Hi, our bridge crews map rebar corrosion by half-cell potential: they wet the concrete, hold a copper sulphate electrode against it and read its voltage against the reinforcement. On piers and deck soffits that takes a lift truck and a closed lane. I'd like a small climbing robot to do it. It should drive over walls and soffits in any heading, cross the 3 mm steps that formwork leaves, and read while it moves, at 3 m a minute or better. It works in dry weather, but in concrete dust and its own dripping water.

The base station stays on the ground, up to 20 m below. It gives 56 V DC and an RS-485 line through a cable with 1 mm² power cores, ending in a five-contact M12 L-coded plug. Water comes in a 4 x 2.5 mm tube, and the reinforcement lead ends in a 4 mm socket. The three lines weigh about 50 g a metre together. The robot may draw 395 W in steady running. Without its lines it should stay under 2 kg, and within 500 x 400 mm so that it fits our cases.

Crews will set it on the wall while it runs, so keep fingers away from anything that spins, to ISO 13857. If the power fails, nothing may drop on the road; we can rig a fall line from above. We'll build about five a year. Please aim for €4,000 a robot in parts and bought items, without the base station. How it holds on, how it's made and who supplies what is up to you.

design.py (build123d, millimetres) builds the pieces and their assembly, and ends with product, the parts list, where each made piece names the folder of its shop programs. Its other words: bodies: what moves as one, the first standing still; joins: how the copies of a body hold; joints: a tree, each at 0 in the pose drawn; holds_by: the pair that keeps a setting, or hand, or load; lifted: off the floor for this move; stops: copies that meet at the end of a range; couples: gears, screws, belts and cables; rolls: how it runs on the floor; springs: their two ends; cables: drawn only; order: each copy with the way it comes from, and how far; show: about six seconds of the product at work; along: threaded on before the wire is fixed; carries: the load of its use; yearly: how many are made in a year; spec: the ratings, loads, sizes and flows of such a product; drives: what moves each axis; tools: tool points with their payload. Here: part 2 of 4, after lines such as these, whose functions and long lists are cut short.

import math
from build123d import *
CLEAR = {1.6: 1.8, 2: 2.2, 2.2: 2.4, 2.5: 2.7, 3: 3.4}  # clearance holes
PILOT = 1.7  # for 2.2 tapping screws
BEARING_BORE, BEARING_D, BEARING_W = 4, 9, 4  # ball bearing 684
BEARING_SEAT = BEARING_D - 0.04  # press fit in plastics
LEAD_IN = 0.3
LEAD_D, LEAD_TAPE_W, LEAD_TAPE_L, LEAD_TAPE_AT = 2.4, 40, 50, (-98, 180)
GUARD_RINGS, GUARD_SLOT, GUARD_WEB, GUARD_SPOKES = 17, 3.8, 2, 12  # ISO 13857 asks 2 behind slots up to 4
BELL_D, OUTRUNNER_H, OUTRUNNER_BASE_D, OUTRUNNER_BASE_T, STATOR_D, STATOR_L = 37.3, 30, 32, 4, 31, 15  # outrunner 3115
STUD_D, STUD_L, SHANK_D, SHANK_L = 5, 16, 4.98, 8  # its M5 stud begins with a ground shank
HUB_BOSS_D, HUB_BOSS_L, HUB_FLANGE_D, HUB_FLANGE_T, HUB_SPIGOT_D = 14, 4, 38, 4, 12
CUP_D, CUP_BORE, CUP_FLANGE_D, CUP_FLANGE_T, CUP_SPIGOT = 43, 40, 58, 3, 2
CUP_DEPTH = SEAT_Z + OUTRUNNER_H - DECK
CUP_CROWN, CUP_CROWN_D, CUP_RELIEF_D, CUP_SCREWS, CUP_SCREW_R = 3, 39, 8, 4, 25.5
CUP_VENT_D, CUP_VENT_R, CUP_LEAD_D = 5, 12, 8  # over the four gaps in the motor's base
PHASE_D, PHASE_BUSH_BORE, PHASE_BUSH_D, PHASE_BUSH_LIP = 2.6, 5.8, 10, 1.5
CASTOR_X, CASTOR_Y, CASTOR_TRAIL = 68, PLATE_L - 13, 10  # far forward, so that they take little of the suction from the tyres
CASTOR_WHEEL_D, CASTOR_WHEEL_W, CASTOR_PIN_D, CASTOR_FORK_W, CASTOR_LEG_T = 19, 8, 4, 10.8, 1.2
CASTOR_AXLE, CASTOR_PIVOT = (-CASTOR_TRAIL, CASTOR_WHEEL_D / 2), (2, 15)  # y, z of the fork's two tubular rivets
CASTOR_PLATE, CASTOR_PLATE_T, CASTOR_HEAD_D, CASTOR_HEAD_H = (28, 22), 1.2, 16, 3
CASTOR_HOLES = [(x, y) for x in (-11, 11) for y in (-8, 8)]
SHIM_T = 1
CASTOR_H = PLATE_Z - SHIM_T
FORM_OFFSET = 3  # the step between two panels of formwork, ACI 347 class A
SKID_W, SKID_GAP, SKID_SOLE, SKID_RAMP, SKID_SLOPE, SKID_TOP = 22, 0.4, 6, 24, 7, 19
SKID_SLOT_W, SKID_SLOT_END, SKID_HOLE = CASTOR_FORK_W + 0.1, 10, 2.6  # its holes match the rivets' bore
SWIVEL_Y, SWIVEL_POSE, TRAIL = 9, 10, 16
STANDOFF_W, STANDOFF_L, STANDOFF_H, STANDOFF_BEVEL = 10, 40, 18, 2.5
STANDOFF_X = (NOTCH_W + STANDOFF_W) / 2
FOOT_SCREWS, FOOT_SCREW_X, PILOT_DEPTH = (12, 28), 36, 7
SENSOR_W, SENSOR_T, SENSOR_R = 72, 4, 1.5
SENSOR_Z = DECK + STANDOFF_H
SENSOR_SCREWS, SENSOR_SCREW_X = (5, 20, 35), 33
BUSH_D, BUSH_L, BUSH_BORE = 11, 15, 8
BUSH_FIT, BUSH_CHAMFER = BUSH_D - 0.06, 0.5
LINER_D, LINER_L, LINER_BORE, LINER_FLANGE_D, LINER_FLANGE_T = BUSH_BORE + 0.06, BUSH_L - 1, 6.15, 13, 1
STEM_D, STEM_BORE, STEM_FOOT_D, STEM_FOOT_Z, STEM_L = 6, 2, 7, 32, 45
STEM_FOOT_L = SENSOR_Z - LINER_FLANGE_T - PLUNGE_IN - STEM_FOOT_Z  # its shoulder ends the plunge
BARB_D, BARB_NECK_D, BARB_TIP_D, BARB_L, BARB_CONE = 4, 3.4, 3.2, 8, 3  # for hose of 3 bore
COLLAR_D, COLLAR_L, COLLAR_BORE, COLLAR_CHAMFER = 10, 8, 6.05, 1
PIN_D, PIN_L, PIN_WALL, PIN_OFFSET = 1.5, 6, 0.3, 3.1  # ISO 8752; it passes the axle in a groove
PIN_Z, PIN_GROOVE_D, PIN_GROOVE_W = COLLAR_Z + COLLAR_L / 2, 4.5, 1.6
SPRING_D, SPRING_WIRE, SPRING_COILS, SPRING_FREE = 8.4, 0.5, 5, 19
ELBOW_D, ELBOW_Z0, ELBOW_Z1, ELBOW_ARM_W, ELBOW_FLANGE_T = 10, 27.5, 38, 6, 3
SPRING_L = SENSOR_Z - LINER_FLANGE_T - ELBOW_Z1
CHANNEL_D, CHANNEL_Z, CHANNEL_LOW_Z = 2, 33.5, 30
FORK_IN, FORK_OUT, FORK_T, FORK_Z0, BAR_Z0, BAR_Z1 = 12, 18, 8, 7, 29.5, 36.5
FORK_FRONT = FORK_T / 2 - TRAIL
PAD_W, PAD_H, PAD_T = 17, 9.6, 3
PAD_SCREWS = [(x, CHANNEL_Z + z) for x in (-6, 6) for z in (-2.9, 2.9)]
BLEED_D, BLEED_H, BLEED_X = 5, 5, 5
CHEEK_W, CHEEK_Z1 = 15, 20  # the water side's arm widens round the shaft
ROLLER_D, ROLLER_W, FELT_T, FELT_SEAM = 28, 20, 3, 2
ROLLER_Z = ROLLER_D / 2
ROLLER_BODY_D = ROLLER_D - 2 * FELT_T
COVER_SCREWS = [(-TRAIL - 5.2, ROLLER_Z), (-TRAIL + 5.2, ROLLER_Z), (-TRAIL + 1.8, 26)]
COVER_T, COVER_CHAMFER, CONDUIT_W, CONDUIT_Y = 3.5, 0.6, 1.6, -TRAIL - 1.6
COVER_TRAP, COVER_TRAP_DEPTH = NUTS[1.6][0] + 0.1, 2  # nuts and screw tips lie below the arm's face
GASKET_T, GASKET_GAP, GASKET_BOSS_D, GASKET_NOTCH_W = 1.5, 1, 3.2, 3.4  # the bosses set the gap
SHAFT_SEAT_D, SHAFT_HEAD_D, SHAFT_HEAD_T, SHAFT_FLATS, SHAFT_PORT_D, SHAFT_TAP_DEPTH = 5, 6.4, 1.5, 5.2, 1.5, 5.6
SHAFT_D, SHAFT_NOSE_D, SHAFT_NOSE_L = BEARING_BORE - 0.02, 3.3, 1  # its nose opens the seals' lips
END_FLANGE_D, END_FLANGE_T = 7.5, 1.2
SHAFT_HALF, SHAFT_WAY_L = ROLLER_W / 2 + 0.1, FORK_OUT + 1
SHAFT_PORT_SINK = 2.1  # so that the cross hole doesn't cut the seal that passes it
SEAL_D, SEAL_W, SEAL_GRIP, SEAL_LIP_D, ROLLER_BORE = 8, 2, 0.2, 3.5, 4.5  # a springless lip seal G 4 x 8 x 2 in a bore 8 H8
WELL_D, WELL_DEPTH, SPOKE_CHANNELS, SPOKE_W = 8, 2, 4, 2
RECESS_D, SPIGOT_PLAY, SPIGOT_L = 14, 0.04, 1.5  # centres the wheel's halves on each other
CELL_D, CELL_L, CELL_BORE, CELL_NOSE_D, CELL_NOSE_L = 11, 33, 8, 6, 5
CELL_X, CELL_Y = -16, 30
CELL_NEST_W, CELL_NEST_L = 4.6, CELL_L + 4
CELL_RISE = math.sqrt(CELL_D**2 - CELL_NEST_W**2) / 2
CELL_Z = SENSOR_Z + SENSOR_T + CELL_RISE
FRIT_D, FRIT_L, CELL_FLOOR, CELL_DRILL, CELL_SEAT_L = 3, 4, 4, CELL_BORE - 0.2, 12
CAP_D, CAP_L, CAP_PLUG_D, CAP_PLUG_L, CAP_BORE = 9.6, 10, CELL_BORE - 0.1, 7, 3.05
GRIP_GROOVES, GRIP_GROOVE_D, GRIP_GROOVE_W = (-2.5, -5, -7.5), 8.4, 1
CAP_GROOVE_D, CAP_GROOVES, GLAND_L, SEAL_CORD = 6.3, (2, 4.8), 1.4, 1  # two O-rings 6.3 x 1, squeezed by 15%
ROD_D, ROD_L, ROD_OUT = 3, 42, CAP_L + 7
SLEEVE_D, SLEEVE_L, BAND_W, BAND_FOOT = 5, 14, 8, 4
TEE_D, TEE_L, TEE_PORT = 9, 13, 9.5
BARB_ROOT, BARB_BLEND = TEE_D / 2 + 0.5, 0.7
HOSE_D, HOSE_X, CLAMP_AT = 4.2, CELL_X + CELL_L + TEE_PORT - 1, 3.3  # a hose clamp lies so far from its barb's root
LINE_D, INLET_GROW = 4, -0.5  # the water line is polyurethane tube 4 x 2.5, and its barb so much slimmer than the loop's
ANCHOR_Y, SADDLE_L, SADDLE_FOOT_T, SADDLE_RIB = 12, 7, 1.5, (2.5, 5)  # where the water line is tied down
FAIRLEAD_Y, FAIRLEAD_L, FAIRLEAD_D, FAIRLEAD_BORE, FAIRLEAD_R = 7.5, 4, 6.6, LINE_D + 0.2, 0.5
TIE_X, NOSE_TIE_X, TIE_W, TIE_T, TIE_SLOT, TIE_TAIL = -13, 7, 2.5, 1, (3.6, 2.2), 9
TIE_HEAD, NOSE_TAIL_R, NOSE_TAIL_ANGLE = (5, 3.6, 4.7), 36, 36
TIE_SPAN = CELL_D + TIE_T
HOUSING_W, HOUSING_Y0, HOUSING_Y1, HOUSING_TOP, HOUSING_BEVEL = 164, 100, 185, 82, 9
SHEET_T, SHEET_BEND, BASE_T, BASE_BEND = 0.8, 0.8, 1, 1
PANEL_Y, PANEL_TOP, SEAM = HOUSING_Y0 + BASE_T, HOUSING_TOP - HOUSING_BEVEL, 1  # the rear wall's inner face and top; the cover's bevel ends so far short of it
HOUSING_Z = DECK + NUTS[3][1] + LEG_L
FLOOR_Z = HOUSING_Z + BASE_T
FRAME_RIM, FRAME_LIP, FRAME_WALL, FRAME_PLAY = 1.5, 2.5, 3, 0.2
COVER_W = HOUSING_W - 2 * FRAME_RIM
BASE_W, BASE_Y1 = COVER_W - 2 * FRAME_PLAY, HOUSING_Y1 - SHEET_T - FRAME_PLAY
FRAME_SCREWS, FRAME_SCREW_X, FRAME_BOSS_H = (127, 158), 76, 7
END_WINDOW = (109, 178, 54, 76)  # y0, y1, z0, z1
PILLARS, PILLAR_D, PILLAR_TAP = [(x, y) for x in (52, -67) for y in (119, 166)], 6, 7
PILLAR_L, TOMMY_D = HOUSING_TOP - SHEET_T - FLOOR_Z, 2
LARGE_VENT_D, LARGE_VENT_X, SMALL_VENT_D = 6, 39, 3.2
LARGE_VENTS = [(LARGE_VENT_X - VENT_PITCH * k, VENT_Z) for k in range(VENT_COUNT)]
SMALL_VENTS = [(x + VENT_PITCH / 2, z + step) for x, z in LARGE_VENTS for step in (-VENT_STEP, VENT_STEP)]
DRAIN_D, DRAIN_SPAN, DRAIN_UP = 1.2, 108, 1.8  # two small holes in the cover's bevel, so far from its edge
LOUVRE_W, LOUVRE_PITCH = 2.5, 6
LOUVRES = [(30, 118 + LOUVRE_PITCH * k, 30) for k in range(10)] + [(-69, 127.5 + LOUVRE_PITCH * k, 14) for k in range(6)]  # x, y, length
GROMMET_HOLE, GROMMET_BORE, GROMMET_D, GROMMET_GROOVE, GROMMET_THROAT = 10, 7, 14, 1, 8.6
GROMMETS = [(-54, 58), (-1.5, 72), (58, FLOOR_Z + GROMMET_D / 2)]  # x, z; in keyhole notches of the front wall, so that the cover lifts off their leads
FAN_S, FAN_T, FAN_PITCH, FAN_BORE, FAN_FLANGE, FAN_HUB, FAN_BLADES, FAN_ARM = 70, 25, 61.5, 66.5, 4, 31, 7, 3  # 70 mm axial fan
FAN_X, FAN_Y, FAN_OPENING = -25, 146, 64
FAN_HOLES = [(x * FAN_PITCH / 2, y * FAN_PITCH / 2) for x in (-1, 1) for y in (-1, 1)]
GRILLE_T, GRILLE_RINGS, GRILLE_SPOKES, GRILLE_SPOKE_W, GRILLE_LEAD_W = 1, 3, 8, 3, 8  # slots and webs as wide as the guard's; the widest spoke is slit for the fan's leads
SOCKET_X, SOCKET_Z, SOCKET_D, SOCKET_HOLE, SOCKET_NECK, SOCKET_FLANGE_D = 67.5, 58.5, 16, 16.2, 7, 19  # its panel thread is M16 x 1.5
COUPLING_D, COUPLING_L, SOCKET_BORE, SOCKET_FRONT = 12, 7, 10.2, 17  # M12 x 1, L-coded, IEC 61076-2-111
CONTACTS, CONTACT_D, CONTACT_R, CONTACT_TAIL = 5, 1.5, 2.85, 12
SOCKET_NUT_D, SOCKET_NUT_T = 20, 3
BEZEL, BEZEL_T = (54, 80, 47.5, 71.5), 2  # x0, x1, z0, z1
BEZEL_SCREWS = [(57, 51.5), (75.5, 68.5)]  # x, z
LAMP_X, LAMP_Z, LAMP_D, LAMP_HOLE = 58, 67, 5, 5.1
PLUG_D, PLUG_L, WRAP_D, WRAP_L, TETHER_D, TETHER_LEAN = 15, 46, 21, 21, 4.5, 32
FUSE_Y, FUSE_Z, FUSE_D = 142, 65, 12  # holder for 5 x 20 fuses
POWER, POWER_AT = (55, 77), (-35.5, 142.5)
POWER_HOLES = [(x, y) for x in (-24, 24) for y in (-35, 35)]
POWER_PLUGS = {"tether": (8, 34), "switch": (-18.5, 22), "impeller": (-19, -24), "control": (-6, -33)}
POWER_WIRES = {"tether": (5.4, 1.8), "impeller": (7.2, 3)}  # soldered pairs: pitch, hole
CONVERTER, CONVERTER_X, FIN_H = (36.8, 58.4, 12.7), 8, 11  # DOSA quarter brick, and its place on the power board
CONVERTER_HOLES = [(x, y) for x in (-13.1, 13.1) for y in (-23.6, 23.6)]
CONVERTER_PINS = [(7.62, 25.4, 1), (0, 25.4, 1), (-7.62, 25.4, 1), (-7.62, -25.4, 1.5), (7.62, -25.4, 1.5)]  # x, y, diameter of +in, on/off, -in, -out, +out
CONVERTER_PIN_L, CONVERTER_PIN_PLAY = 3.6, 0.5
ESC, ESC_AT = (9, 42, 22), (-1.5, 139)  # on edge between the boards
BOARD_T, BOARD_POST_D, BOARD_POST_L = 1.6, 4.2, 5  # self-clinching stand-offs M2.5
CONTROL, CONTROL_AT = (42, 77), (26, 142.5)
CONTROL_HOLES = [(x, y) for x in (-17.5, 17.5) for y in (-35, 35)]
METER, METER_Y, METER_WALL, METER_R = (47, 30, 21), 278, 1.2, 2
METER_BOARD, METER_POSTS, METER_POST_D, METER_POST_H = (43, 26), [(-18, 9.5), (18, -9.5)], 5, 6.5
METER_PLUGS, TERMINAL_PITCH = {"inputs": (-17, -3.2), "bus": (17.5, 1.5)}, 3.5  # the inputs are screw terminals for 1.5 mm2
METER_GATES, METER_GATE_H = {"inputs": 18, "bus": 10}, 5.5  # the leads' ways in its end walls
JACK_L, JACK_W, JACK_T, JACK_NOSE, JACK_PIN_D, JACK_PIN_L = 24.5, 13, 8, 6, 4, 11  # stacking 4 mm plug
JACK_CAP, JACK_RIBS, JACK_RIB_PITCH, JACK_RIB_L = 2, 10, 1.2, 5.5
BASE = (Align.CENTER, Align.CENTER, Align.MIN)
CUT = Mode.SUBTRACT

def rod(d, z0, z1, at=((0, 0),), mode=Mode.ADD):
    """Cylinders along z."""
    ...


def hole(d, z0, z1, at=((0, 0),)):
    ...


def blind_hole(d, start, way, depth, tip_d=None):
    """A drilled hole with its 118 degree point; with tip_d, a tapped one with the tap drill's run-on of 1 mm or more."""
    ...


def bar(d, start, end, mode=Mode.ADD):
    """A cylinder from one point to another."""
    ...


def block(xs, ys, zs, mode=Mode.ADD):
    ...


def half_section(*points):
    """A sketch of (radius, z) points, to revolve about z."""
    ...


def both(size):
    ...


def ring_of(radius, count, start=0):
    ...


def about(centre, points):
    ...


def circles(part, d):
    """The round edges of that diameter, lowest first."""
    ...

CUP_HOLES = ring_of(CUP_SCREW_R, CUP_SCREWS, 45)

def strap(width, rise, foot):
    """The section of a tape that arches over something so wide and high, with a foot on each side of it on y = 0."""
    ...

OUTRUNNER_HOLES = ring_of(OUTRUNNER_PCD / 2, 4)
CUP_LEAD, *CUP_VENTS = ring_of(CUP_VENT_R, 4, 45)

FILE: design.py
def make_impeller_holder():
    """A flanged cup in whose crown the motor hangs. The vortex draws 2 l/s through its vents and the windings."""
    top = CUP_DEPTH + CUP_CROWN
    with BuildPart() as cup:
        rod(CUP_D, -CUP_SPIGOT, top)
        chamfer(circles(cup, CUP_D)[-1], (CUP_D - CUP_CROWN_D) / 2)
        rod(CUP_FLANGE_D, 0, CUP_FLANGE_T)
        hole(CUP_BORE, -CUP_SPIGOT, CUP_DEPTH)
        chamfer([circles(cup, CUP_D)[0], circles(cup, CUP_BORE)[0], circles(cup, CUP_FLANGE_D)[-1]], LEAD_IN)
        hole(CUP_RELIEF_D, CUP_DEPTH, top)  # clears the shaft's end
        hole(CLEAR[3], CUP_DEPTH, top, OUTRUNNER_HOLES)
        hole(CUP_VENT_D, CUP_DEPTH, top, CUP_VENTS)
        hole(CUP_LEAD_D, CUP_DEPTH, top, [CUP_LEAD])
        hole(3, 0, CUP_FLANGE_T, CUP_HOLES)  # M3
    return cup.part


def make_phase_bush():
    """Lines the crown's hole and grips the motor's three leads; its lip lies on z = 0."""
    with BuildPart() as bush:
        rod(CUP_LEAD_D - 0.1, -CUP_CROWN, 0)
        rod(PHASE_BUSH_D, 0, PHASE_BUSH_LIP)
        fillet(circles(bush, PHASE_BUSH_D)[-1], PHASE_BUSH_LIP / 2)
        hole(PHASE_BUSH_BORE, -CUP_CROWN, PHASE_BUSH_LIP)
    return bush.part


def make_outrunner_stator():
    stack = 2 * OUTRUNNER_BASE_T
    with BuildPart() as stator:
        with BuildSketch():
            Circle(OUTRUNNER_BASE_D / 2)
            with PolarLocations(OUTRUNNER_BASE_D / 2, 4, 45):
                Circle(6.6, mode=CUT)
        extrude(amount=OUTRUNNER_BASE_T)
        rod(13, 0, OUTRUNNER_H - 4.5)  # bearing tube
        with BuildSketch(Plane.XY.offset(stack)):
            Circle(STATOR_D / 2)
            with PolarLocations(STATOR_D * 0.42, 12):
                Rectangle(8, 1.2, mode=CUT)  # between twelve coils
        extrude(amount=STATOR_L)
        rod(PHASE_BUSH_BORE, 0, stack, [(CUP_LEAD[0], -CUP_LEAD[1])])  # the windings' ends, sleeved and potted in one gap of the base
        hole(3, 0, OUTRUNNER_BASE_T, OUTRUNNER_HOLES)
        hole(STUD_D + 0.1, 0, OUTRUNNER_H)
    return stator.part


def make_outrunner_bell():
    with BuildPart() as bell:
        rod(BELL_D, OUTRUNNER_BASE_T + 1, OUTRUNNER_H - 2)
        chamfer(circles(bell, BELL_D)[-1], 0.6)
        hole(STATOR_D + 0.5, 0, OUTRUNNER_H - 4)
        hole(6.5, 0, OUTRUNNER_H, ring_of(11.5, 6))
        rod(HUB_BOSS_D, OUTRUNNER_H - 4, OUTRUNNER_H)
        with Locations((0, 0, OUTRUNNER_H)), PolarLocations(HUB_BOSS_D / 2, 18):
            Box(6, 0.6, 0.6, mode=CUT)  # knurl
        rod(SHANK_D, 0.5, OUTRUNNER_H + SHANK_L)
        rod(STUD_D, OUTRUNNER_H + SHANK_L, OUTRUNNER_H + STUD_L)
        chamfer(circles(bell, STUD_D)[-1], 0.6)
    return bell.part


# ---- Front castors, about the swivel on the concrete
def make_castor_shim():
    with BuildPart() as shim:
        with BuildSketch():
            RectangleRounded(*CASTOR_PLATE, 2)
        extrude(amount=SHIM_T)
        hole(CLEAR[2.2], 0, SHIM_T, CASTOR_HOLES)
    return shim.part


CASTOR_RACE_Z = CASTOR_H - CASTOR_PLATE_T - CASTOR_HEAD_H


def make_castor_plate():
    with BuildPart() as plate:
        with BuildSketch(Plane.XY.offset(CASTOR_H)):
            RectangleRounded(*CASTOR_PLATE, 2)
        extrude(amount=-CASTOR_PLATE_T)
        rod(CASTOR_HEAD_D, CASTOR_RACE_Z, CASTOR_H)
        rod(4, CASTOR_RACE_Z - 1.4, CASTOR_H)  # king pin
        rod(6, CASTOR_RACE_Z - 2.1, CASTOR_RACE_Z - 1.4)
        hole(CLEAR[2], 0, CASTOR_H, CASTOR_HOLES)
    return plate.part


def make_castor_fork():
    """One tubular rivet is the axle, and the other the pivot on which its braked version has the pedal."""
    top, (y, z) = CASTOR_RACE_Z - 0.05, CASTOR_AXLE
    with BuildPart() as fork:
        rod(CASTOR_HEAD_D, top - 1.3, top)
        with BuildSketch(Plane.YZ.offset(CASTOR_FORK_W / 2 - CASTOR_LEG_T), Plane.YZ.offset(-CASTOR_FORK_W / 2)):
            Polygon((5.5, top), (-5.5, top), (y - 2.9, z + 1.9), (y + 1.2, z - 3.2), (5.5, CASTOR_PIVOT[1] - 2.5), align=None)
            with Locations(CASTOR_AXLE):
                Circle(3.5)
        extrude(amount=CASTOR_LEG_T)
        for rivet in (CASTOR_AXLE, CASTOR_PIVOT):
            for d, mode in ((CASTOR_PIN_D - 0.1, Mode.ADD), (SKID_HOLE, CUT)):
                bar(d, *[(x, *rivet) for x in both(CASTOR_FORK_W)], mode)
        hole(4.1, top - 1.3, top)
    return fork.part


def make_castor_wheel():
    with BuildPart() as wheel:
        rod(CASTOR_WHEEL_D, *both(CASTOR_WHEEL_W))
        fillet(circles(wheel, CASTOR_WHEEL_D), 2)
        hole(CASTOR_PIN_D, *both(CASTOR_WHEEL_W))
    return wheel.part


SKID_HEEL, SKID_KNEE = [(y - CASTOR_TRAIL, SKID_GAP) for y in both(SKID_SOLE)]
SKID_BACK = SKID_HEEL[0] - FORM_OFFSET
SKID_TOE = (SKID_KNEE[0] + SKID_RAMP, SKID_GAP + SKID_RAMP * math.tan(math.radians(SKID_SLOPE)))


def skid_outline():
    """From the side, about the castor's swivel on the concrete."""
    with BuildSketch() as outline:
        Polygon(SKID_HEEL, SKID_KNEE, SKID_TOE, (SKID_TOE[0], SKID_TOP / 2), (CASTOR_PIVOT[0] + FORM_OFFSET, SKID_TOP), (SKID_BACK, SKID_TOP), (SKID_BACK, SKID_GAP + FORM_OFFSET), align=None)
        fillet([v for v in outline.vertices() if v.Y > 2 * FORM_OFFSET], 4)
    return outline.sketch


def make_nose_skid():
    """Straddles a castor's fork and swivels with it, so that its ramp meets a step before the wheel does, up to 45 degrees off square.

    It leaves the wheel only its gap to climb; ramp and wheel each drag with a third of their load.
    """
    with BuildPart() as skid:
        extrude(skid_outline(), SKID_W / 2, both=True)
        for start, end in ((SKID_HEEL, SKID_KNEE), (SKID_KNEE, SKID_TOE)):
            with BuildSketch(Plane(start, x_dir=(0, 0, 1), z_dir=Vector(end) - Vector(start))):
                with Locations(*[(x, 0) for x in both(SKID_W)]):
                    RegularPolygon(FORM_OFFSET, 4)
            extrude(amount=2 * SKID_RAMP, both=True, mode=CUT)  # bevels the flanks against ridges
        block((SKID_BACK, SKID_SLOT_END), (0, SKID_TOP), both(SKID_SLOT_W), CUT)
        hole(SKID_HOLE, *both(SKID_W), (CASTOR_AXLE, CASTOR_PIVOT))
    return skid.part


# ---- Electrode castor
def make_stand_off():
    """About the middle of its foot; its bevel faces +x, away from the notch."""
    with BuildPart() as post:
        block(both(STANDOFF_W), both(STANDOFF_L), (0, STANDOFF_H))
        chamfer(post.edges().group_by(Axis.Z)[-1].sort_by(Axis.X)[-1], STANDOFF_BEVEL)
        hole(PILOT, 0, PILOT_DEPTH, [(FOOT_SCREW_X - STANDOFF_X, y - STANDOFF_L / 2) for y in FOOT_SCREWS])
        hole(PILOT, STANDOFF_H - PILOT_DEPTH, STANDOFF_H, [(SENSOR_SCREW_X - STANDOFF_X, y - STANDOFF_L / 2) for y in SENSOR_SCREWS])
    return post.part


SENSOR_HOLES = [(s * SENSOR_SCREW_X, y) for s in (1, -1) for y in SENSOR_SCREWS]


def sensor_openings():
    """The slot in which the electrode nests, two for each of its ties, and two for the water line's."""
    with BuildSketch() as openings:
        with Locations((CELL_X + CELL_L / 2, CELL_Y)):
            SlotOverall(CELL_NEST_L, CELL_NEST_W)
        with Locations(*[(x, CELL_Y + y) for x in (TIE_X, NOSE_TIE_X) for y in both(TIE_SPAN)]):
            SlotOverall(TIE_SLOT[0] + 1, TIE_SLOT[1])
        with Locations(*[(HOSE_X + x, ANCHOR_Y) for x in both(LINE_D + TIE_T)]):
            SlotOverall(TIE_SLOT[0] + 1, TIE_SLOT[1], 90)
    return openings.sketch


def make_sensor_plate():
    with BuildPart() as plate:
        with BuildSketch():
            with Locations((0, STANDOFF_L / 2)):
                RectangleRounded(SENSOR_W, STANDOFF_L, SENSOR_R)
        extrude(amount=SENSOR_T)
        extrude(sensor_openings(), SENSOR_T, dir=(0, 0, 1), mode=CUT)
        hole(BUSH_D, 0, SENSOR_T, [(0, SWIVEL_Y)])
        hole(CLEAR[2.2], 0, SENSOR_T, SENSOR_HOLES)
    return plate.part


def make_swivel_bush():
    with BuildPart() as bush:
        rod(BUSH_FIT, 0, BUSH_L)
        hole(BUSH_BORE, 0, BUSH_L)
        chamfer(circles(bush, BUSH_FIT)[-1], BUSH_CHAMFER)
    return bush.part


def make_bush_liner():
    """PTFE, so that the axle doesn't jam under the trailing wheel's moment. The spring keeps its flange against the sensor plate."""
    with BuildPart() as liner:
        rod(LINER_D, 0, LINER_L)
        rod(LINER_FLANGE_D, -LINER_FLANGE_T, 0)
        hole(LINER_BORE, -LINER_FLANGE_T, LINER_L)
        chamfer(circles(liner, LINER_D)[-1], LEAD_IN)
    return liner.part


def barb_section(grow=0):
    sizes = ((BARB_NECK_D, 0), (BARB_NECK_D, BARB_L - BARB_CONE), (BARB_D, BARB_L - BARB_CONE), (BARB_TIP_D, BARB_L))
    return half_section((0, 0), *[((d + grow) / 2, z) for d, z in sizes], (0, BARB_L))


def make_main_axle():
    with BuildPart() as axle:
        rod(STEM_FOOT_D, 0, STEM_FOOT_L)
        rod(STEM_D, 0, STEM_L)
        chamfer(circles(axle, STEM_D)[-1], LEAD_IN)
        with Locations((0, 0, PIN_Z - STEM_FOOT_Z)):
            hole(STEM_D, *both(PIN_GROOVE_W))
            rod(PIN_GROOVE_D, *both(PIN_GROOVE_W))
        revolve(Pos(0, 0, STEM_L) * barb_section(), Axis.Z)
        hole(STEM_BORE, 0, STEM_L + BARB_L)
    return axle.part


def make_collar():
    with BuildPart() as collar:
        rod(COLLAR_D, 0, COLLAR_L)
        chamfer(circles(collar, COLLAR_D)[-1], COLLAR_CHAMFER)
        hole(COLLAR_BORE, 0, COLLAR_L)
        bar(PIN_D, (-COLLAR_D, PIN_OFFSET, COLLAR_L / 2), (COLLAR_D, PIN_OFFSET, COLLAR_L / 2), CUT)  # spring pin
    return collar.part


def make_plunge_spring():
    with BuildPart() as spring:
        rod(SPRING_D, 0, SPRING_L)
        hole(SPRING_D - 2 * SPRING_WIRE, 0, SPRING_L)
    return spring.part


def channel(*points):
    """A water way through those points, with round knees."""
    for start, end in zip(points, points[1:]):
        bar(CHANNEL_D, start, end, CUT)
    with Locations(*points[1:-1]):
        Sphere(CHANNEL_D / 2 + 0.1, mode=CUT)


PAD_ZS = (CHANNEL_Z - PAD_H / 2, CHANNEL_Z + PAD_H / 2)
PORT_SEAL_CORD, PORT_SEAL_D, PORT_SEAL_DEPTH = 1.5, 5.2, 1.2  # for an O-ring 2 x 1.5


def make_elbow():
    """The L at the main axle's foot, about the swivel on the concrete."""
    with BuildPart() as elbow:
        rod(ELBOW_D, ELBOW_Z0, ELBOW_Z1)
        block(both(ELBOW_ARM_W), (FORK_FRONT, 0), (ELBOW_Z0, BAR_Z1))
        block(both(PAD_W), (FORK_FRONT, FORK_FRONT + ELBOW_FLANGE_T), PAD_ZS)
        chamfer(elbow.edges().filter_by(Axis.X).group_by(Axis.Z)[0].sort_by(Axis.Y)[0], PAD_ZS[0] - ELBOW_Z0 - 0.1)
        hole(STEM_FOOT_D + 0.2, STEM_FOOT_Z, ELBOW_Z1)
        channel((0, 0, STEM_FOOT_Z), (0, 0, CHANNEL_LOW_Z), (0, -ELBOW_D / 2, CHANNEL_LOW_Z), (0, FORK_FRONT + 2.5, CHANNEL_Z), (0, FORK_FRONT, CHANNEL_Z))
        bar(PORT_SEAL_D, (0, FORK_FRONT, CHANNEL_Z), (0, FORK_FRONT + PORT_SEAL_DEPTH, CHANNEL_Z), CUT)
        for x, z in PAD_SCREWS:
            bar(CLEAR[1.6], (x, FORK_FRONT, z), (x, FORK_FRONT + ELBOW_FLANGE_T, z), CUT)
    return elbow.part


def cheek_outline():
    """The water side of the fork, as (y, z); its gasket and cover share it."""
    with BuildSketch() as cheek:
        with Locations((-TRAIL, (FORK_Z0 + BAR_Z1) / 2)):
            RectangleRounded(FORK_T, BAR_Z1 - FORK_Z0, 1.5)
        with Locations((-TRAIL, (FORK_Z0 + CHEEK_Z1) / 2)):
            RectangleRounded(CHEEK_W, CHEEK_Z1 - FORK_Z0, 3)
    return cheek.sketch


def shaft_head(play=0):
    """Its two flats keep the water shaft from turning in the fork."""
    with BuildSketch() as head:
        Circle((SHAFT_HEAD_D + play) / 2)
        Rectangle(SHAFT_FLATS + play, 2 * SHAFT_HEAD_D, mode=Mode.INTERSECT)
    return head.sketch


PAD_BACK = FORK_FRONT - FORK_T - PAD_T


def make_fork():
    depth = (FORK_FRONT - FORK_T, FORK_FRONT)
    with BuildPart() as fork:
        block((-FORK_IN - 2, FORK_OUT), depth, (BAR_Z0, BAR_Z1))
        block((FORK_IN, FORK_OUT), depth, (FORK_Z0, BAR_Z1))
        extrude(Plane.YZ.offset(-FORK_OUT) * cheek_outline(), FORK_OUT - FORK_IN, dir=(1, 0, 0))
        with BuildSketch(Plane.XZ.offset(-FORK_FRONT)):
            with Locations((0, CHANNEL_Z)):
                RectangleRounded(PAD_W, PAD_H, 1.5)
        extrude(amount=FORK_T + PAD_T)
        rod(BLEED_D, PAD_ZS[1] - 0.5, PAD_ZS[1] + BLEED_H, [(BLEED_X, PAD_BACK + BLEED_D / 2 + 0.3)])  # blanked spare port
        fillet(circles(fork, BLEED_D)[-1], 1.5)
        channel((0, FORK_FRONT, CHANNEL_Z), (0, CONDUIT_Y, CHANNEL_Z), (-FORK_OUT, CONDUIT_Y, CHANNEL_Z))
        bar(SHAFT_SEAT_D + 0.2, (-FORK_OUT, -TRAIL, ROLLER_Z), (FORK_OUT, -TRAIL, ROLLER_Z), CUT)
        extrude(Plane.YZ.offset(-FORK_OUT) * Pos(-TRAIL, ROLLER_Z) * shaft_head(0.3), SHAFT_HEAD_T, dir=(1, 0, 0), mode=CUT)
        for x, z in PAD_SCREWS:
            bar(CLEAR[1.6], (x, PAD_BACK, z), (x, FORK_FRONT, z), CUT)
        for y, z in COVER_SCREWS:
            bar(CLEAR[1.6], (-FORK_OUT, y, z), (-FORK_IN, y, z), CUT)
        with BuildSketch(Plane.YZ.offset(-FORK_IN)):
            with Locations(*COVER_SCREWS):
                RegularPolygon(COVER_TRAP / 2, 6, major_radius=False)
            with Locations(*[(y + math.copysign(COVER_TRAP / 2, y + TRAIL), z) for y, z in COVER_SCREWS]):
                Rectangle(COVER_TRAP, COVER_TRAP)
        extrude(amount=-COVER_TRAP_DEPTH, mode=CUT)
    return fork.part


GASKET_PORTS = [(CONDUIT_Y, CHANNEL_Z), (-TRAIL, ROLLER_Z)]


def gasket_outline():
    """The cheek, notched round the cover's bosses."""
    with BuildSketch() as outline:
        add(cheek_outline())
        for y, z in COVER_SCREWS:
            SlotCenterPoint((y + math.copysign(GASKET_NOTCH_W, y + TRAIL), z), (y, z), GASKET_NOTCH_W, mode=CUT)
    return outline.sketch


def make_cover_gasket():
    """Closed-cell EPDM foam, squeezed by a third."""
    with BuildPart() as gasket:
        extrude(gasket_outline(), GASKET_T, dir=(0, 0, 1))
        hole(CHANNEL_D, 0, GASKET_T, GASKET_PORTS)
    return gasket.part

def make_shaft_cover():
    """Its groove, closed by the gasket on z = 0, is the conduit from the fork to the hollow shaft."""
    knee = (CONDUIT_Y, CHEEK_Z1)
    with BuildPart() as cover:
        extrude(cheek_outline(), COVER_T, dir=(0, 0, -1))
        chamfer(cover.edges().group_by(Axis.Z)[0], COVER_CHAMFER)
        with BuildSketch():
            for port in GASKET_PORTS:
                SlotCenterPoint(tuple((a + b) / 2 for a, b in zip(port, knee)), port, CONDUIT_W)
            with Locations(*GASKET_PORTS, knee):
                Circle(CHANNEL_D / 2)
        extrude(amount=-CONDUIT_W, mode=CUT)
        rod(GASKET_BOSS_D, 0, GASKET_GAP, COVER_SCREWS)
        hole(CLEAR[1.6], -COVER_T, GASKET_GAP, COVER_SCREWS)
    return cover.part


def make_water_shaft():
    """About the wheel's middle; water enters at its head."""
    with BuildPart() as shaft:
        extrude(Plane.XY.offset(-FORK_OUT) * shaft_head(), SHAFT_HEAD_T, dir=(0, 0, 1))
        rod(SHAFT_SEAT_D, -FORK_OUT, -SHAFT_HALF)
        rod(SHAFT_D, -FORK_OUT, SHAFT_HALF - SHAFT_NOSE_L)
        with Locations((0, 0, SHAFT_HALF - SHAFT_NOSE_L)):
            Cone(SHAFT_D / 2, SHAFT_NOSE_D / 2, SHAFT_NOSE_L, align=BASE)
        blind_hole(CHANNEL_D, (0, 0, -FORK_OUT), (0, 0, 1), SHAFT_WAY_L)
        bar(SHAFT_PORT_D, (-BEARING_BORE, 0, 0), (BEARING_BORE, 0, 0), CUT)
        with Locations(*[Plane((side * SHAFT_D / 2, 0, 0), z_dir=(-side, 0, 0)).location for side in (1, -1)]):
            Cone(SHAFT_PORT_SINK / 2, 0, SHAFT_PORT_SINK / 2, align=BASE, mode=CUT)
        blind_hole(2, (0, 0, SHAFT_HALF), (0, 0, -1), SHAFT_TAP_DEPTH, 1.6)
    return shaft.part


SHAFT_END_L = FORK_OUT - SHAFT_HALF


def make_shaft_end():
    """Its flange lies on one arm of the fork and the water shaft's head on the other, so that their screw holds the axle both ways."""
    with BuildPart() as end:
        rod(SHAFT_SEAT_D, 0, SHAFT_END_L)
        rod(END_FLANGE_D, SHAFT_END_L, SHAFT_END_L + END_FLANGE_T)
        chamfer(circles(end, SHAFT_SEAT_D)[0], LEAD_IN / 2)
        hole(CLEAR[2], 0, SHAFT_END_L + END_FLANGE_T)
    return end.part


GLAND_Z = ROLLER_W / 2 - BEARING_W - SEAL_W - 0.1


def wheel_body():
    """Half of the wheel, with its joint face on z = 0. The bearing's outer ring shuts the seal in."""
    top = ROLLER_W / 2
    with BuildPart() as half:
        rod(ROLLER_BODY_D, 0, top)
        hole(BEARING_SEAT, top - BEARING_W, top)
        hole(SEAL_D, GLAND_Z, top)
        hole(ROLLER_BORE, 0, top)
        chamfer([circles(half, BEARING_SEAT)[-1], circles(half, ROLLER_BODY_D)[-1]], LEAD_IN)
    return half.part


def make_wheel_half():
    with BuildPart() as half:
        add(wheel_body())
        hole(RECESS_D, 0, WELL_DEPTH)
        chamfer(circles(half, RECESS_D)[0], LEAD_IN)
    return half.part


def make_spigot_half():
    """It has the well and all of the radial channels, so that the halves need no clocking."""
    with BuildPart() as half:
        add(wheel_body())
        rod(RECESS_D - SPIGOT_PLAY, -SPIGOT_L, 0)
        chamfer(circles(half, RECESS_D - SPIGOT_PLAY)[0], LEAD_IN)
        hole(WELL_D, -SPIGOT_L, WELL_DEPTH)
        with Locations((0, 0, -SPIGOT_L)), PolarLocations(ROLLER_BODY_D / 2, SPOKE_CHANNELS):
            Box(ROLLER_BODY_D, SPOKE_W, SPIGOT_L + WELL_DEPTH, align=BASE, mode=CUT)
    return half.part


def make_hub_seal():
    """Drawn free. Its open side lies on z = 0, toward the water, which presses the lip onto the shaft."""
    outside, lip = (SEAL_D + SEAL_GRIP) / 2, SEAL_LIP_D / 2
    with BuildPart() as seal:
        revolve(half_section((outside - 0.8, 0), (outside - 0.2, 0), (outside, 0.4), (outside, SEAL_W), (lip + 1.3, SEAL_W), (lip, 0.6), (lip + 0.4, 0.3), (outside - 0.8, 1.4)), Axis.Z)
    return seal.part


def make_wet_cover():
    """A strip of felt rolled round the wheel, its ends butted. It is glued along its edges only, clear of the channels."""
    with BuildPart() as felt:
        revolve(half_section(*[(d / 2, z) for d, z in ((ROLLER_BODY_D, -ROLLER_W / 2), (ROLLER_D, -ROLLER_W / 2), (ROLLER_D, ROLLER_W / 2), (ROLLER_BODY_D, ROLLER_W / 2))]), Axis.Z, 360 - FELT_SEAM)
    return felt.part


# ---- Reference electrode: a copper rod in copper sulphate solution, behind a porous plug
def make_electrode_tube():
    with BuildPart() as tube:
        rod(CELL_D, 0, CELL_L)
        rod(CELL_NOSE_D, CELL_L, CELL_L + CELL_NOSE_L)
        chamfer([circles(tube, CELL_D)[-1], circles(tube, CELL_NOSE_D)[-1]], LEAD_IN)
        blind_hole(CELL_DRILL, (0, 0, 0), (0, 0, 1), CELL_L - CELL_FLOOR)
        hole(CELL_BORE, 0, CELL_SEAT_L)
        chamfer(circles(tube, CELL_BORE)[0], LEAD_IN)
        hole(CHANNEL_D, 0, CELL_L + CELL_NOSE_L)
        hole(FRIT_D, CELL_L + CELL_NOSE_L - FRIT_L, CELL_L + CELL_NOSE_L)
    return tube.part


def make_electrode_cap():
    """Its shoulder is z = 0, its plug points to +z. It pulls out by its ribs with the rod, to clean the copper and renew the solution."""
    with BuildPart() as cap:
        rod(CAP_D, -CAP_L, 0)
        rod(CAP_PLUG_D, 0, CAP_PLUG_L)
        chamfer(circles(cap, CAP_PLUG_D)[-1], LEAD_IN)
        with Locations(*[(0, 0, z) for z in CAP_GROOVES]):
            hole(CAP_PLUG_D, *both(GLAND_L))
            rod(CAP_GROOVE_D, *both(GLAND_L))
        with Locations(*[(0, 0, z) for z in GRIP_GROOVES]):
            hole(CAP_D, *both(GRIP_GROOVE_W))
            rod(GRIP_GROOVE_D, *both(GRIP_GROOVE_W))
        hole(CAP_BORE, -CAP_L, CAP_PLUG_L)
    return cap.part


def make_copper_rod():
    with BuildPart() as copper:
        rod(ROD_D, 0, ROD_L)
    return copper.part


def make_porous_plug():
    with BuildPart() as frit:
        rod(FRIT_D - 0.05, 0, FRIT_L)
    return frit.part


def make_lead_sleeve():
    """Covers the joint of rod and lead."""
    with BuildPart() as sleeve:
        rod(SLEEVE_D, -SLEEVE_L, 0)
        chamfer(circles(sleeve, SLEEVE_D), 0.4)
        hole(ROD_D, -SLEEVE_L, 0)
    return sleeve.part


def make_electrode_tape():
    """Laid over the electrode's nose end and stuck to the sensor plate on both sides."""
    with BuildPart() as tape:
        extrude(strap(CELL_D, CELL_RISE + CELL_D / 2, BAND_FOOT), BAND_W, dir=(0, 0, 1))
    return tape.part


def make_fluid_connector():
    """Its socket takes the electrode's nose along z; water comes in from -x and leaves along +y.

    Its foot lies on the sensor plate, and ends in a saddle on which the water line is tied down before it reaches the barb.
    The fairlead on the saddle's end takes the hanging line's bending off the barb.
    """
    fairlead = [FAIRLEAD_Y - CELL_Y + x for x in both(FAIRLEAD_L)]
    port, saddle = HOSE_X - CELL_X - CELL_L, (fairlead[0], ANCHOR_Y - CELL_Y + SADDLE_L / 2)
    across, tie_edge = [port + z for z in both(LINE_D)], ANCHOR_Y - CELL_Y + TIE_SLOT[0] / 2
    ports = [((-1, 0, 0), INLET_GROW), ((0, 1, 0), 0)]
    with BuildPart() as tee:
        block((tie_edge, 0), (-CELL_RISE, -LINE_D / 3), (SADDLE_RIB[0], across[1]))
        block((saddle[1], 0), (SADDLE_FOOT_T - CELL_RISE, 0), (SADDLE_RIB[1], across[1]), CUT)  # room for the hose clamp
        block(saddle, (-CELL_RISE, -LINE_D / 3), across)
        bar(LINE_D, *[(x, 0, port) for x in saddle], CUT)
        for d, mode in ((FAIRLEAD_D, Mode.ADD), (FAIRLEAD_BORE, CUT)):
            bar(d, *[(x, 0, port) for x in fairlead], mode)
        fillet(circles(tee, FAIRLEAD_BORE).group_by(Axis.X)[0], FAIRLEAD_R)
        rod(TEE_D, 0, TEE_L)
        fillet(circles(tee, TEE_D)[-1], 1.5)
        for way, grow in ports:
            with BuildPart(mode=Mode.PRIVATE) as barb:
                rod(BARB_D + 1, 0, BARB_ROOT)
                revolve(Pos(0, 0, BARB_ROOT) * barb_section(grow), Axis.Z)
                fillet(circles(barb, BARB_NECK_D + grow)[0], BARB_BLEND)
            with Locations(Plane((0, 0, port), z_dir=way).location):
                add(barb.part)
        for way, grow in ports:
            bar(CHANNEL_D + grow, (0, 0, port), Vector(0, 0, port) + Vector(way) * TEE_L * 2, CUT)
        hole(CELL_NOSE_D + 0.2, 0, CELL_NOSE_L)
        hole(FRIT_D + 0.5, 0, TEE_PORT + 0.5)
    return tee.part


def lashing(d):
    """A cable tie's strap, drawn closed round something of that diameter, whose axis is z, and the sensor plate below it."""
    drop = CELL_Z - SENSOR_Z
    with BuildPart() as loop:
        with BuildSketch():
            for grow, mode in ((TIE_T, Mode.ADD), (0, CUT)):
                Circle(d / 2 + grow, mode=mode)
                with Locations((0, -(drop + grow) / 2)):
                    Rectangle(d + 2 * grow, drop + grow, mode=mode)
        extrude(amount=TIE_W / 2, both=True)
    return loop.part


def ratchet_head(x, y):
    """Stands outward from a strap whose inner face lies at that y."""
    with Locations((x, y + math.copysign(TIE_HEAD[1] / 2 + 0.1, y))):
        Box(*TIE_HEAD)


def make_cable_tie():
    with BuildPart() as tie:
        add(lashing(CELL_D))
        ratchet_head(-2, CELL_D / 2)
        block((-3, -3 + TIE_T), (CELL_D / 2 + 1, CELL_D / 2 + TIE_HEAD[1] + TIE_TAIL), both(TIE_W))
    return tie.part


def make_nose_tie():
    """Holds the electrode's other end. Its head lies under the sensor plate, and its tail is bent aside, clear of the fork."""
    x, y = TIE_SPAN / 2, SENSOR_Z - CELL_Z
    with BuildPart() as tie:
        add(lashing(CELL_D))
        ratchet_head(x, y)
        with BuildSketch():
            with Locations((x, y - TIE_T)):
                Rectangle(TIE_W, TIE_T)
        revolve(axis=Axis((0, y - TIE_T - NOSE_TAIL_R, 0), (1, 0, 0)), revolution_arc=NOSE_TAIL_ANGLE)
    return tie.part


def make_anchor_tie():
    """Takes the water line's weight, and any snag, into the sensor plate."""
    with BuildPart() as tie:
        add(lashing(LINE_D))
        ratchet_head(0, LINE_D / 2)
    return tie.part


def make_hose_end(grow=0):
    """The length of a hose that is stretched over a barb."""
    with BuildPart() as hose:
        revolve(barb_section(HOSE_D - BARB_NECK_D), Axis.Z)
        revolve(barb_section(grow - 0.1), Axis.Z, mode=CUT)
        hole(2 * HOSE_D, 0, BARB_BLEND)
    return hose.part


def make_hose_clamp():
    """A cable tie, drawn tight round the hose behind a barb's ridge."""
    with BuildPart() as tie:
        rod(HOSE_D + 2 * TIE_T, *both(TIE_W))
        hole(HOSE_D, *both(TIE_W))
        ratchet_head(0, HOSE_D / 2)
    return tie.part


def make_relief_tie():
    """Drawn tight round the switch's two leads, behind their grommet."""
    with BuildPart() as tie:
        with BuildSketch():
            SlotOverall(2 * (LEAD_D + TIE_T), LEAD_D + 2 * TIE_T)
            SlotOverall(2 * LEAD_D, LEAD_D, mode=CUT)
        extrude(amount=TIE_W / 2, both=True)
        ratchet_head(0, LEAD_D / 2)
    return tie.part


# ---- Housing
def housing_section(inset, bottom):
    """The housing across its width, as (y, z), so much inside its skin."""
    y0, y1, top, bevel = HOUSING_Y0 + inset, HOUSING_Y1 - inset, HOUSING_TOP - inset, HOUSING_BEVEL - inset * (2 - math.sqrt(2))
    with BuildSketch() as section:
        Polygon((y0, bottom), (y1, bottom), (y1, top), (y0 + bevel, top), (y0, top - bevel), align=None)
        fillet([v for v in section.vertices() if v.Y > bottom + 1], max(SHEET_BEND + SHEET_T - inset, SHEET_BEND))
    return section.sketch


REAR_HOLES = [*[(*p, LARGE_VENT_D) for p in LARGE_VENTS], *[(*p, SMALL_VENT_D) for p in SMALL_VENTS], (SOCKET_X, SOCKET_Z, SOCKET_HOLE), (LAMP_X, LAMP_Z, LAMP_HOLE),
              *[(*p, CLEAR[2]) for p in BEZEL_SCREWS]]
TOP_HOLES = [(FAN_X, FAN_Y, FAN_OPENING), *[(FAN_X + x, FAN_Y + y, CLEAR[3]) for x, y in FAN_HOLES], *[(*p, CLEAR[3]) for p in PILLARS]]


def make_housing_cover():
    """Bevel, top and front wall. It carries only the fan with its grilles; the fan unplugs outside."""
    with BuildPart() as cover:
        extrude(Plane.YZ * housing_section(0, HOUSING_Z), COVER_W / 2, both=True)
        extrude(Plane.YZ * housing_section(SHEET_T, HOUSING_Z - 1), COVER_W, both=True, mode=CUT)
        with BuildSketch(Plane.YZ):
            with Locations(Pos(HOUSING_Y0, PANEL_TOP) * Rot(0, 0, 45) * Pos(SEAM, 0)):
                Rectangle(HOUSING_TOP, HOUSING_TOP, align=(Align.MAX, Align.CENTER))
        extrude(amount=COVER_W, both=True, mode=CUT)
        with BuildSketch(Plane.XZ.offset(-HOUSING_Y1)):
            for x, z in GROMMETS:
                SlotCenterPoint((x, HOUSING_Z), (x, z), GROMMET_THROAT)
            with Locations(*GROMMETS):
                Circle(GROMMET_HOLE / 2)
        extrude(amount=SHEET_T, mode=CUT)
        with BuildSketch(Plane.XY.offset(HOUSING_TOP)):
            for x, y, d in TOP_HOLES:
                with Locations((x, y)):
                    Circle(d / 2)
            for x, y, length in LOUVRES:
                with Locations((x, y)):
                    SlotOverall(length, LOUVRE_W)
        extrude(amount=-SHEET_T, mode=CUT)
        with Locations(Pos(0, HOUSING_Y0, PANEL_TOP) * Rot(45, 0, 0)):
            hole(DRAIN_D, -SHEET_T, 0, [(x, SEAM + DRAIN_UP) for x in both(DRAIN_SPAN)])
    return cover.part


FRAME_HOLES = [(s * FRAME_SCREW_X, y) for s in (1, -1) for y in FRAME_SCREWS]
BOARD_POSTS = about(CONTROL_AT, CONTROL_HOLES) + about(POWER_AT, POWER_HOLES)
BASE_HOLES = [(CLEAR[3], PILLARS), (BOARD_POST_D, BOARD_POSTS), (CLEAR[2.2], FRAME_HOLES)]


def make_housing_base():
    """Floor and rear wall in one, so that socket, lamp and the gear motors' leads are wired before the cover goes on."""
    with BuildPart() as base:
        with BuildSketch(Plane.YZ) as angle:
            Polygon((HOUSING_Y0, HOUSING_Z), (BASE_Y1, HOUSING_Z), (BASE_Y1, FLOOR_Z), (PANEL_Y, FLOOR_Z), (PANEL_Y, PANEL_TOP), (HOUSING_Y0, PANEL_TOP), align=None)
            for y, z, radius in ((PANEL_Y, FLOOR_Z, BASE_BEND), (HOUSING_Y0, HOUSING_Z, BASE_BEND + BASE_T)):
                fillet(angle.vertices().sort_by_distance((y, z, 0))[0], radius)
        extrude(amount=BASE_W / 2, both=True)
        for d, places in BASE_HOLES:
            hole(d, HOUSING_Z, FLOOR_Z, places)
        with BuildSketch(Plane.XZ.offset(-HOUSING_Y0)):
            for x, z, d in REAR_HOLES:
                with Locations((x, z)):
                    Circle(d / 2)
        extrude(amount=-BASE_T, mode=CUT)
    return base.part


def end_frame(side):
    """Closes the cover's end on that side: a wall, a lip inside the cover, and two bosses on the base."""
    wall = Plane.YZ.offset(side * (COVER_W / 2 + FRAME_PLAY / 2))
    with BuildPart() as frame:
        extrude(wall * housing_section(0, HOUSING_Z), FRAME_RIM - FRAME_PLAY / 2, dir=(side, 0, 0))
        extrude(wall * housing_section(BASE_T + FRAME_PLAY, FLOOR_Z), FRAME_LIP, dir=(-side, 0, 0))
        extrude(wall * housing_section(SHEET_T + FRAME_WALL, FLOOR_Z + FRAME_WALL), FRAME_LIP, dir=(-side, 0, 0), mode=CUT)
        block(both(COVER_W + FRAME_PLAY), (HOUSING_Y0, PANEL_Y + BASE_BEND), (FLOOR_Z, FLOOR_Z + BASE_BEND), CUT)  # clears the base's bend
        for y in FRAME_SCREWS:
            block((side * (FRAME_SCREW_X - 3), side * (COVER_W / 2 + FRAME_PLAY)), (y - 3, y + 3), (FLOOR_Z, FLOOR_Z + FRAME_BOSS_H))
        hole(PILOT, FLOOR_Z, FLOOR_Z + FRAME_BOSS_H, [(side * FRAME_SCREW_X, y) for y in FRAME_SCREWS])
    return frame.part


def make_open_end():
    y0, y1, z0, z1 = END_WINDOW
    with BuildPart() as frame:
        add(end_frame(-1))
        with BuildSketch(Plane.YZ.offset(-HOUSING_W / 2)):
            with Locations(((y0 + y1) / 2, (z0 + z1) / 2)):
                RectangleRounded(y1 - y0, z1 - z0, 2)
        extrude(amount=FRAME_RIM, mode=CUT)
    return frame.part


def make_closed_end():
    with BuildPart() as frame:
        add(end_frame(1))
        bar(FUSE_D + 0.3, (COVER_W / 2, FUSE_Y, FUSE_Z), (HOUSING_W, FUSE_Y, FUSE_Z), CUT)
    return frame.part


def make_pillar():
    with BuildPart() as pillar:
        rod(PILLAR_D, 0, PILLAR_L)
        chamfer(circles(pillar, PILLAR_D), LEAD_IN)
        blind_hole(3, (0, 0, 0), (0, 0, 1), PILLAR_TAP, 2.5)
        blind_hole(3, (0, 0, PILLAR_L), (0, 0, -1), PILLAR_TAP, 2.5)
        bar(TOMMY_D, (-PILLAR_D, 0, PILLAR_L / 2), (PILLAR_D, 0, PILLAR_L / 2), CUT)  # for a bar to tighten it with
    return pillar.part


def bezel_outline():
    x0, x1, z0, z1 = BEZEL
    with BuildSketch() as outline:
        with Locations(((x0 + x1) / 2, (z0 + z1) / 2)):
            RectangleRounded(x1 - x0, z1 - z0, 2)
    return outline.sketch


def make_inlet_bezel():
    with BuildPart() as bezel:
        extrude(bezel_outline(), BEZEL_T, dir=(0, 0, 1))
        hole(SOCKET_HOLE, 0, BEZEL_T, [(SOCKET_X, SOCKET_Z)])
        hole(LAMP_HOLE, 0, BEZEL_T, [(LAMP_X, LAMP_Z)])
        hole(CLEAR[2], 0, BEZEL_T, BEZEL_SCREWS)
    return bezel.part


CONTACT_PLACES = ring_of(CONTACT_R, CONTACTS, 54)  # plus, return, A, common, B


def make_tether_socket():
    """The panel's back is z = 0; the plug comes from +z. It has the pins, so that the live tether has none to touch."""
    with BuildPart() as socket:
        rod(SOCKET_D, -7.5, SOCKET_NECK)
        rod(SOCKET_FLANGE_D, -3, 0)
        rod(COUPLING_D, SOCKET_NECK, SOCKET_FRONT)
        hole(SOCKET_BORE, SOCKET_NECK, SOCKET_FRONT)
        rod(1.4, SOCKET_NECK, SOCKET_FRONT, [(0, SOCKET_BORE / 2)])  # key
        rod(CONTACT_D, -CONTACT_TAIL, SOCKET_FRONT - 3, CONTACT_PLACES)
    return socket.part


def make_socket_nut():
    with BuildPart() as nut:
        rod(SOCKET_NUT_D, 0, SOCKET_NUT_T)
        chamfer(circles(nut, SOCKET_NUT_D)[-1], 0.4)
        hole(SOCKET_D, 0, SOCKET_NUT_T)
    return nut.part


TETHER_WAY = Vector(math.sin(math.radians(TETHER_LEAN)), math.cos(math.radians(TETHER_LEAN)), 0)
TETHER_Z, TETHER_TAIL = PLUG_L - 6, 20


def make_tether_plug():
    """An angled plug, drawn screwed home on its socket."""
    with BuildPart() as plug:
        rod(PLUG_D + 1, SOCKET_FRONT - COUPLING_L, SOCKET_FRONT + 4)  # coupling ring
        rod(PLUG_D, SOCKET_FRONT, PLUG_L)
        hole(COUPLING_D, 0, SOCKET_FRONT)
        rod(SOCKET_BORE - 0.2, SOCKET_NECK + 0.5, SOCKET_FRONT + 1)
        hole(1.6, 0, SOCKET_FRONT, [(0, SOCKET_BORE / 2)])  # keyway
        hole(CONTACT_D + 0.05, 0, SOCKET_FRONT - 2.5, CONTACT_PLACES)
    return plug.part


def make_plug_wrap():
    """Tape wound over the plug's back and the first of its cable."""
    with BuildPart() as wrap:
        rod(WRAP_D, PLUG_L + 3 - WRAP_L, PLUG_L + 3)
        fillet(circles(wrap, WRAP_D)[-1], 5)
        fillet(circles(wrap, WRAP_D)[0], 2)
        with Locations(Plane((0, 0, TETHER_Z), z_dir=TETHER_WAY).location):
            Cone(8.4, TETHER_D / 2 + 1.2, TETHER_TAIL, align=BASE)
            Cylinder(TETHER_D / 2, TETHER_TAIL, align=BASE, mode=CUT)
        hole(PLUG_D, 0, PLUG_L)
    return wrap.part


def make_lamp():
    with BuildPart() as lamp:
        rod(LAMP_D, 1, 8.6)
        fillet(circles(lamp, LAMP_D)[-1], 2.4)
        rod(5.8, 0, 1)
        rod(0.5, -4, 0, [(-1.25, 0), (1.25, 0)])
    return lamp.part


def make_fuse_holder():
    """The panel's face is z = 0."""
    with BuildPart() as holder:
        rod(FUSE_D + 3, 0, 2.5)
        rod(FUSE_D - 1, 2.5, 8)  # cap
        rod(FUSE_D, -8, 0)
        rod(FUSE_D - 2.5, -20, -8)
        for x in (-2.5, 2.5):
            block((x - 0.25, x + 0.25), both(2.8), (-24, -20))
    return holder.part


def make_grommet(seat, bore, outside, groove):
    """About the middle of its groove."""
    lip = (outside - seat) / 2
    with BuildPart() as grommet:
        rod(outside, *both(groove + 2 * lip))
        fillet(circles(grommet, outside), 0.4 * lip)
        hole(outside, *both(groove))
        rod(seat, *both(groove))
        hole(bore, *both(groove + 2 * lip))
    return grommet.part


def make_fan_frame():
    """Stands on z = 0 and blows toward +z."""
    with BuildPart() as frame:
        with BuildSketch(Plane.XY, Plane.XY.offset(FAN_T - FAN_FLANGE)):
            RectangleRounded(FAN_S, FAN_S, 3.5)
        extrude(amount=FAN_FLANGE)
        rod(FAN_S - 0.4, 0, FAN_T)
        with PolarLocations(FAN_S / 2 + 1, 4, 45):
            Box(5, 2, FAN_T, align=BASE)  # corner ribs
        hole(FAN_BORE, 0, FAN_T)
        rod(FAN_HUB, FAN_T - FAN_ARM, FAN_T)
        with Locations((0, 0, FAN_T - FAN_ARM)), PolarLocations(FAN_BORE / 4 + 0.5, 4):
            Box(FAN_BORE / 2, 4, FAN_ARM, align=BASE)
        rod(3, 8, FAN_T)  # bearing tube
        hole(3.5, 0, FAN_T, FAN_HOLES)
    return frame.part


def make_fan_rotor():
    low, high, tip = 1, FAN_T - FAN_ARM - 0.4, FAN_BORE / 2 - 1
    with BuildPart() as blade:
        for r, lean in ((FAN_HUB / 2 - 3, 55), (tip + 2, 36)):
            c, s = math.cos(math.radians(lean)), math.sin(math.radians(lean))
            half = (high - low) / s * 0.44
            with BuildSketch(Plane((r, 0, (low + high) / 2), (0, c, s), (1, 0, 0))):
                with BuildLine():
                    ThreePointArc((-half, 0), (0, half * 0.14 + 1), (half, 0))
                    ThreePointArc((half, 0), (0, half * 0.14), (-half, 0))
                make_face()
        loft()
        rod(2 * tip, low, high, mode=Mode.INTERSECT)
    with BuildPart() as rotor:
        rod(FAN_HUB, low, high)
        fillet(circles(rotor, FAN_HUB)[0], 1.2)
        with PolarLocations(0, FAN_BLADES):
            add(blade.part)
        hole(3.1, 7.9, high)
    return rotor.part


def fan_sheet():
    """Sheet with the fan's outline and screw holes."""
    with BuildPart() as sheet:
        with BuildSketch():
            RectangleRounded(FAN_S, FAN_S, 3.5)
        extrude(amount=GRILLE_T)
        hole(CLEAR[3], 0, GRILLE_T, FAN_HOLES)
    return sheet.part


def make_fan_spacer():
    """Lifts the fan, so that its blades run 2.8 off the lower grille instead of 1.8."""
    with BuildPart() as spacer:
        add(fan_sheet())
        hole(FAN_OPENING, 0, GRILLE_T)
    return spacer.part


def grille_slots():
    with BuildSketch() as slots:
        for ring in range(GRILLE_RINGS):
            radius = FAN_OPENING / 2 - ring * (GUARD_SLOT + GUARD_WEB)
            Circle(radius)
            Circle(radius - GUARD_SLOT, mode=CUT)
        with PolarLocations(FAN_S / 4, GRILLE_SPOKES):
            Rectangle(FAN_S / 2, GRILLE_SPOKE_W, mode=CUT)
        with Locations((-FAN_S / 4, 0)):
            Rectangle(FAN_S / 2, GRILLE_LEAD_W, mode=CUT)
    return slots.sketch


def make_fan_grille():
    """Keeps fingers out of the fan; one lies under the housing cover and one on the fan, whose leads pass its slit."""
    with BuildPart() as grille:
        add(fan_sheet())
        extrude(grille_slots(), GRILLE_T, dir=(0, 0, 1), mode=CUT)
        block((-FAN_S, 1 - FAN_HUB / 2), both(GUARD_SLOT), (0, GRILLE_T), CUT)
    return grille.part


def make_converter():
    """Stands with its pins in the power board; its heat sink faces the fan."""
    w, l, h = CONVERTER
    with BuildPart() as brick:
        block(both(w), both(l), (0, h))
        with Locations((0, 0, h)), GridLocations(5, 1, 8, 1):
            Box(1.2, l, FIN_H, align=BASE)
        for x, y, d in CONVERTER_PINS:
            rod(d, -CONVERTER_PIN_L, 0, [(x, y)])
        hole(3, 0, 6, CONVERTER_HOLES)
    return brick.part


def make_speed_controller():
    with BuildPart() as esc:
        block(both(ESC[0]), both(ESC[1]), (0, ESC[2]))
        fillet(esc.edges().filter_by(Axis.Y), 2)
    return esc.part


def bare_board(size, holes, d):
    with BuildPart() as board:
        block(both(size[0]), both(size[1]), (0, BOARD_T))
        hole(d, 0, BOARD_T, holes)
    return board.part


def make_control_board():
    return bare_board(CONTROL, CONTROL_HOLES, CLEAR[2.5])


def make_power_board():
    with BuildPart() as board:
        add(bare_board(POWER, POWER_HOLES, CLEAR[2.5]))
        for name, (pitch, d) in POWER_WIRES.items():
            hole(d, 0, BOARD_T, about(POWER_PLUGS[name], [(x, 0) for x in both(pitch)]))
        with Locations((CONVERTER_X, 0)):
            hole(CLEAR[3], 0, BOARD_T, CONVERTER_HOLES)
            for x, y, d in CONVERTER_PINS:
                hole(d + CONVERTER_PIN_PLAY, 0, BOARD_T, [(x, y)])
    return board.part


# ---- Measuring unit
def make_measuring_board():
    return bare_board(METER_BOARD, METER_POSTS, CLEAR[2.5])


def make_measuring_box():
    w, l, h = METER
    rim = h - METER_WALL
    with BuildPart() as box:
        with BuildSketch():
            RectangleRounded(w, l, METER_R)
        extrude(amount=rim)
        block(both(w - 2 * METER_WALL), both(l - 2 * METER_WALL), (METER_WALL, rim), CUT)
        rod(METER_POST_D, 0, METER_POST_H, METER_POSTS)
        hole(PILOT, METER_WALL, METER_POST_H, METER_POSTS)
        for name, (x, y) in METER_PLUGS.items():
            with Locations((math.copysign(w / 2, x), y, METER_POST_H + BOARD_T)):
                Box(2 * METER_WALL, METER_GATES[name], METER_GATE_H, align=BASE, mode=CUT)
    return box.part


def make_measuring_lid():
    """Its posts clamp the board."""
    w, l, h = METER
    with BuildPart() as lid:
        with BuildSketch(Plane.XY.offset(h)):
            RectangleRounded(w, l, METER_R)
        extrude(amount=-METER_WALL)
        chamfer(lid.edges().group_by(Axis.Z)[-1], 0.4)
        rod(METER_POST_D, METER_POST_H + BOARD_T, h, METER_POSTS)
        hole(CLEAR[2.5], 0, h, METER_POSTS)
    return lid.part


# ---- Plugs, clips and switch
def make_test_plug():
    """A stacking 4 mm plug: its socket opens at z = 0, its pin points to +z."""
    with BuildPart() as plug:
        with BuildSketch(Plane.XZ):
            back = JACK_T / 2 - JACK_W
            Polygon((JACK_T / 2, 0), (JACK_T / 2, JACK_L - JACK_NOSE), (-JACK_T / 2, JACK_L - JACK_NOSE), (back, JACK_L / 2), (back, 0), align=None)
        extrude(amount=JACK_T / 2, both=True)
        chamfer(plug.edges().filter_by(Axis.Z), 0.8)
        seam = (JACK_CAP, JACK_CAP + 0.4)
        block((back, JACK_T / 2), both(JACK_T), seam, CUT)
        block((back + 0.5, JACK_T / 2 - 0.4), both(JACK_T - 0.9), seam)
        with Locations(*[(-1.5, y, 2 * JACK_CAP + JACK_RIB_PITCH * k) for y in both(JACK_T) for k in range(JACK_RIBS)]):
            Box(JACK_RIB_L, 0.9, JACK_RIB_PITCH / 2, mode=CUT)  # grip
        rod(JACK_T - 1, 1, JACK_L)
        rod(JACK_PIN_D, JACK_L, JACK_L + JACK_PIN_L)
        hole(JACK_PIN_D, 0, JACK_PIN_L + 1)
    return plug.part
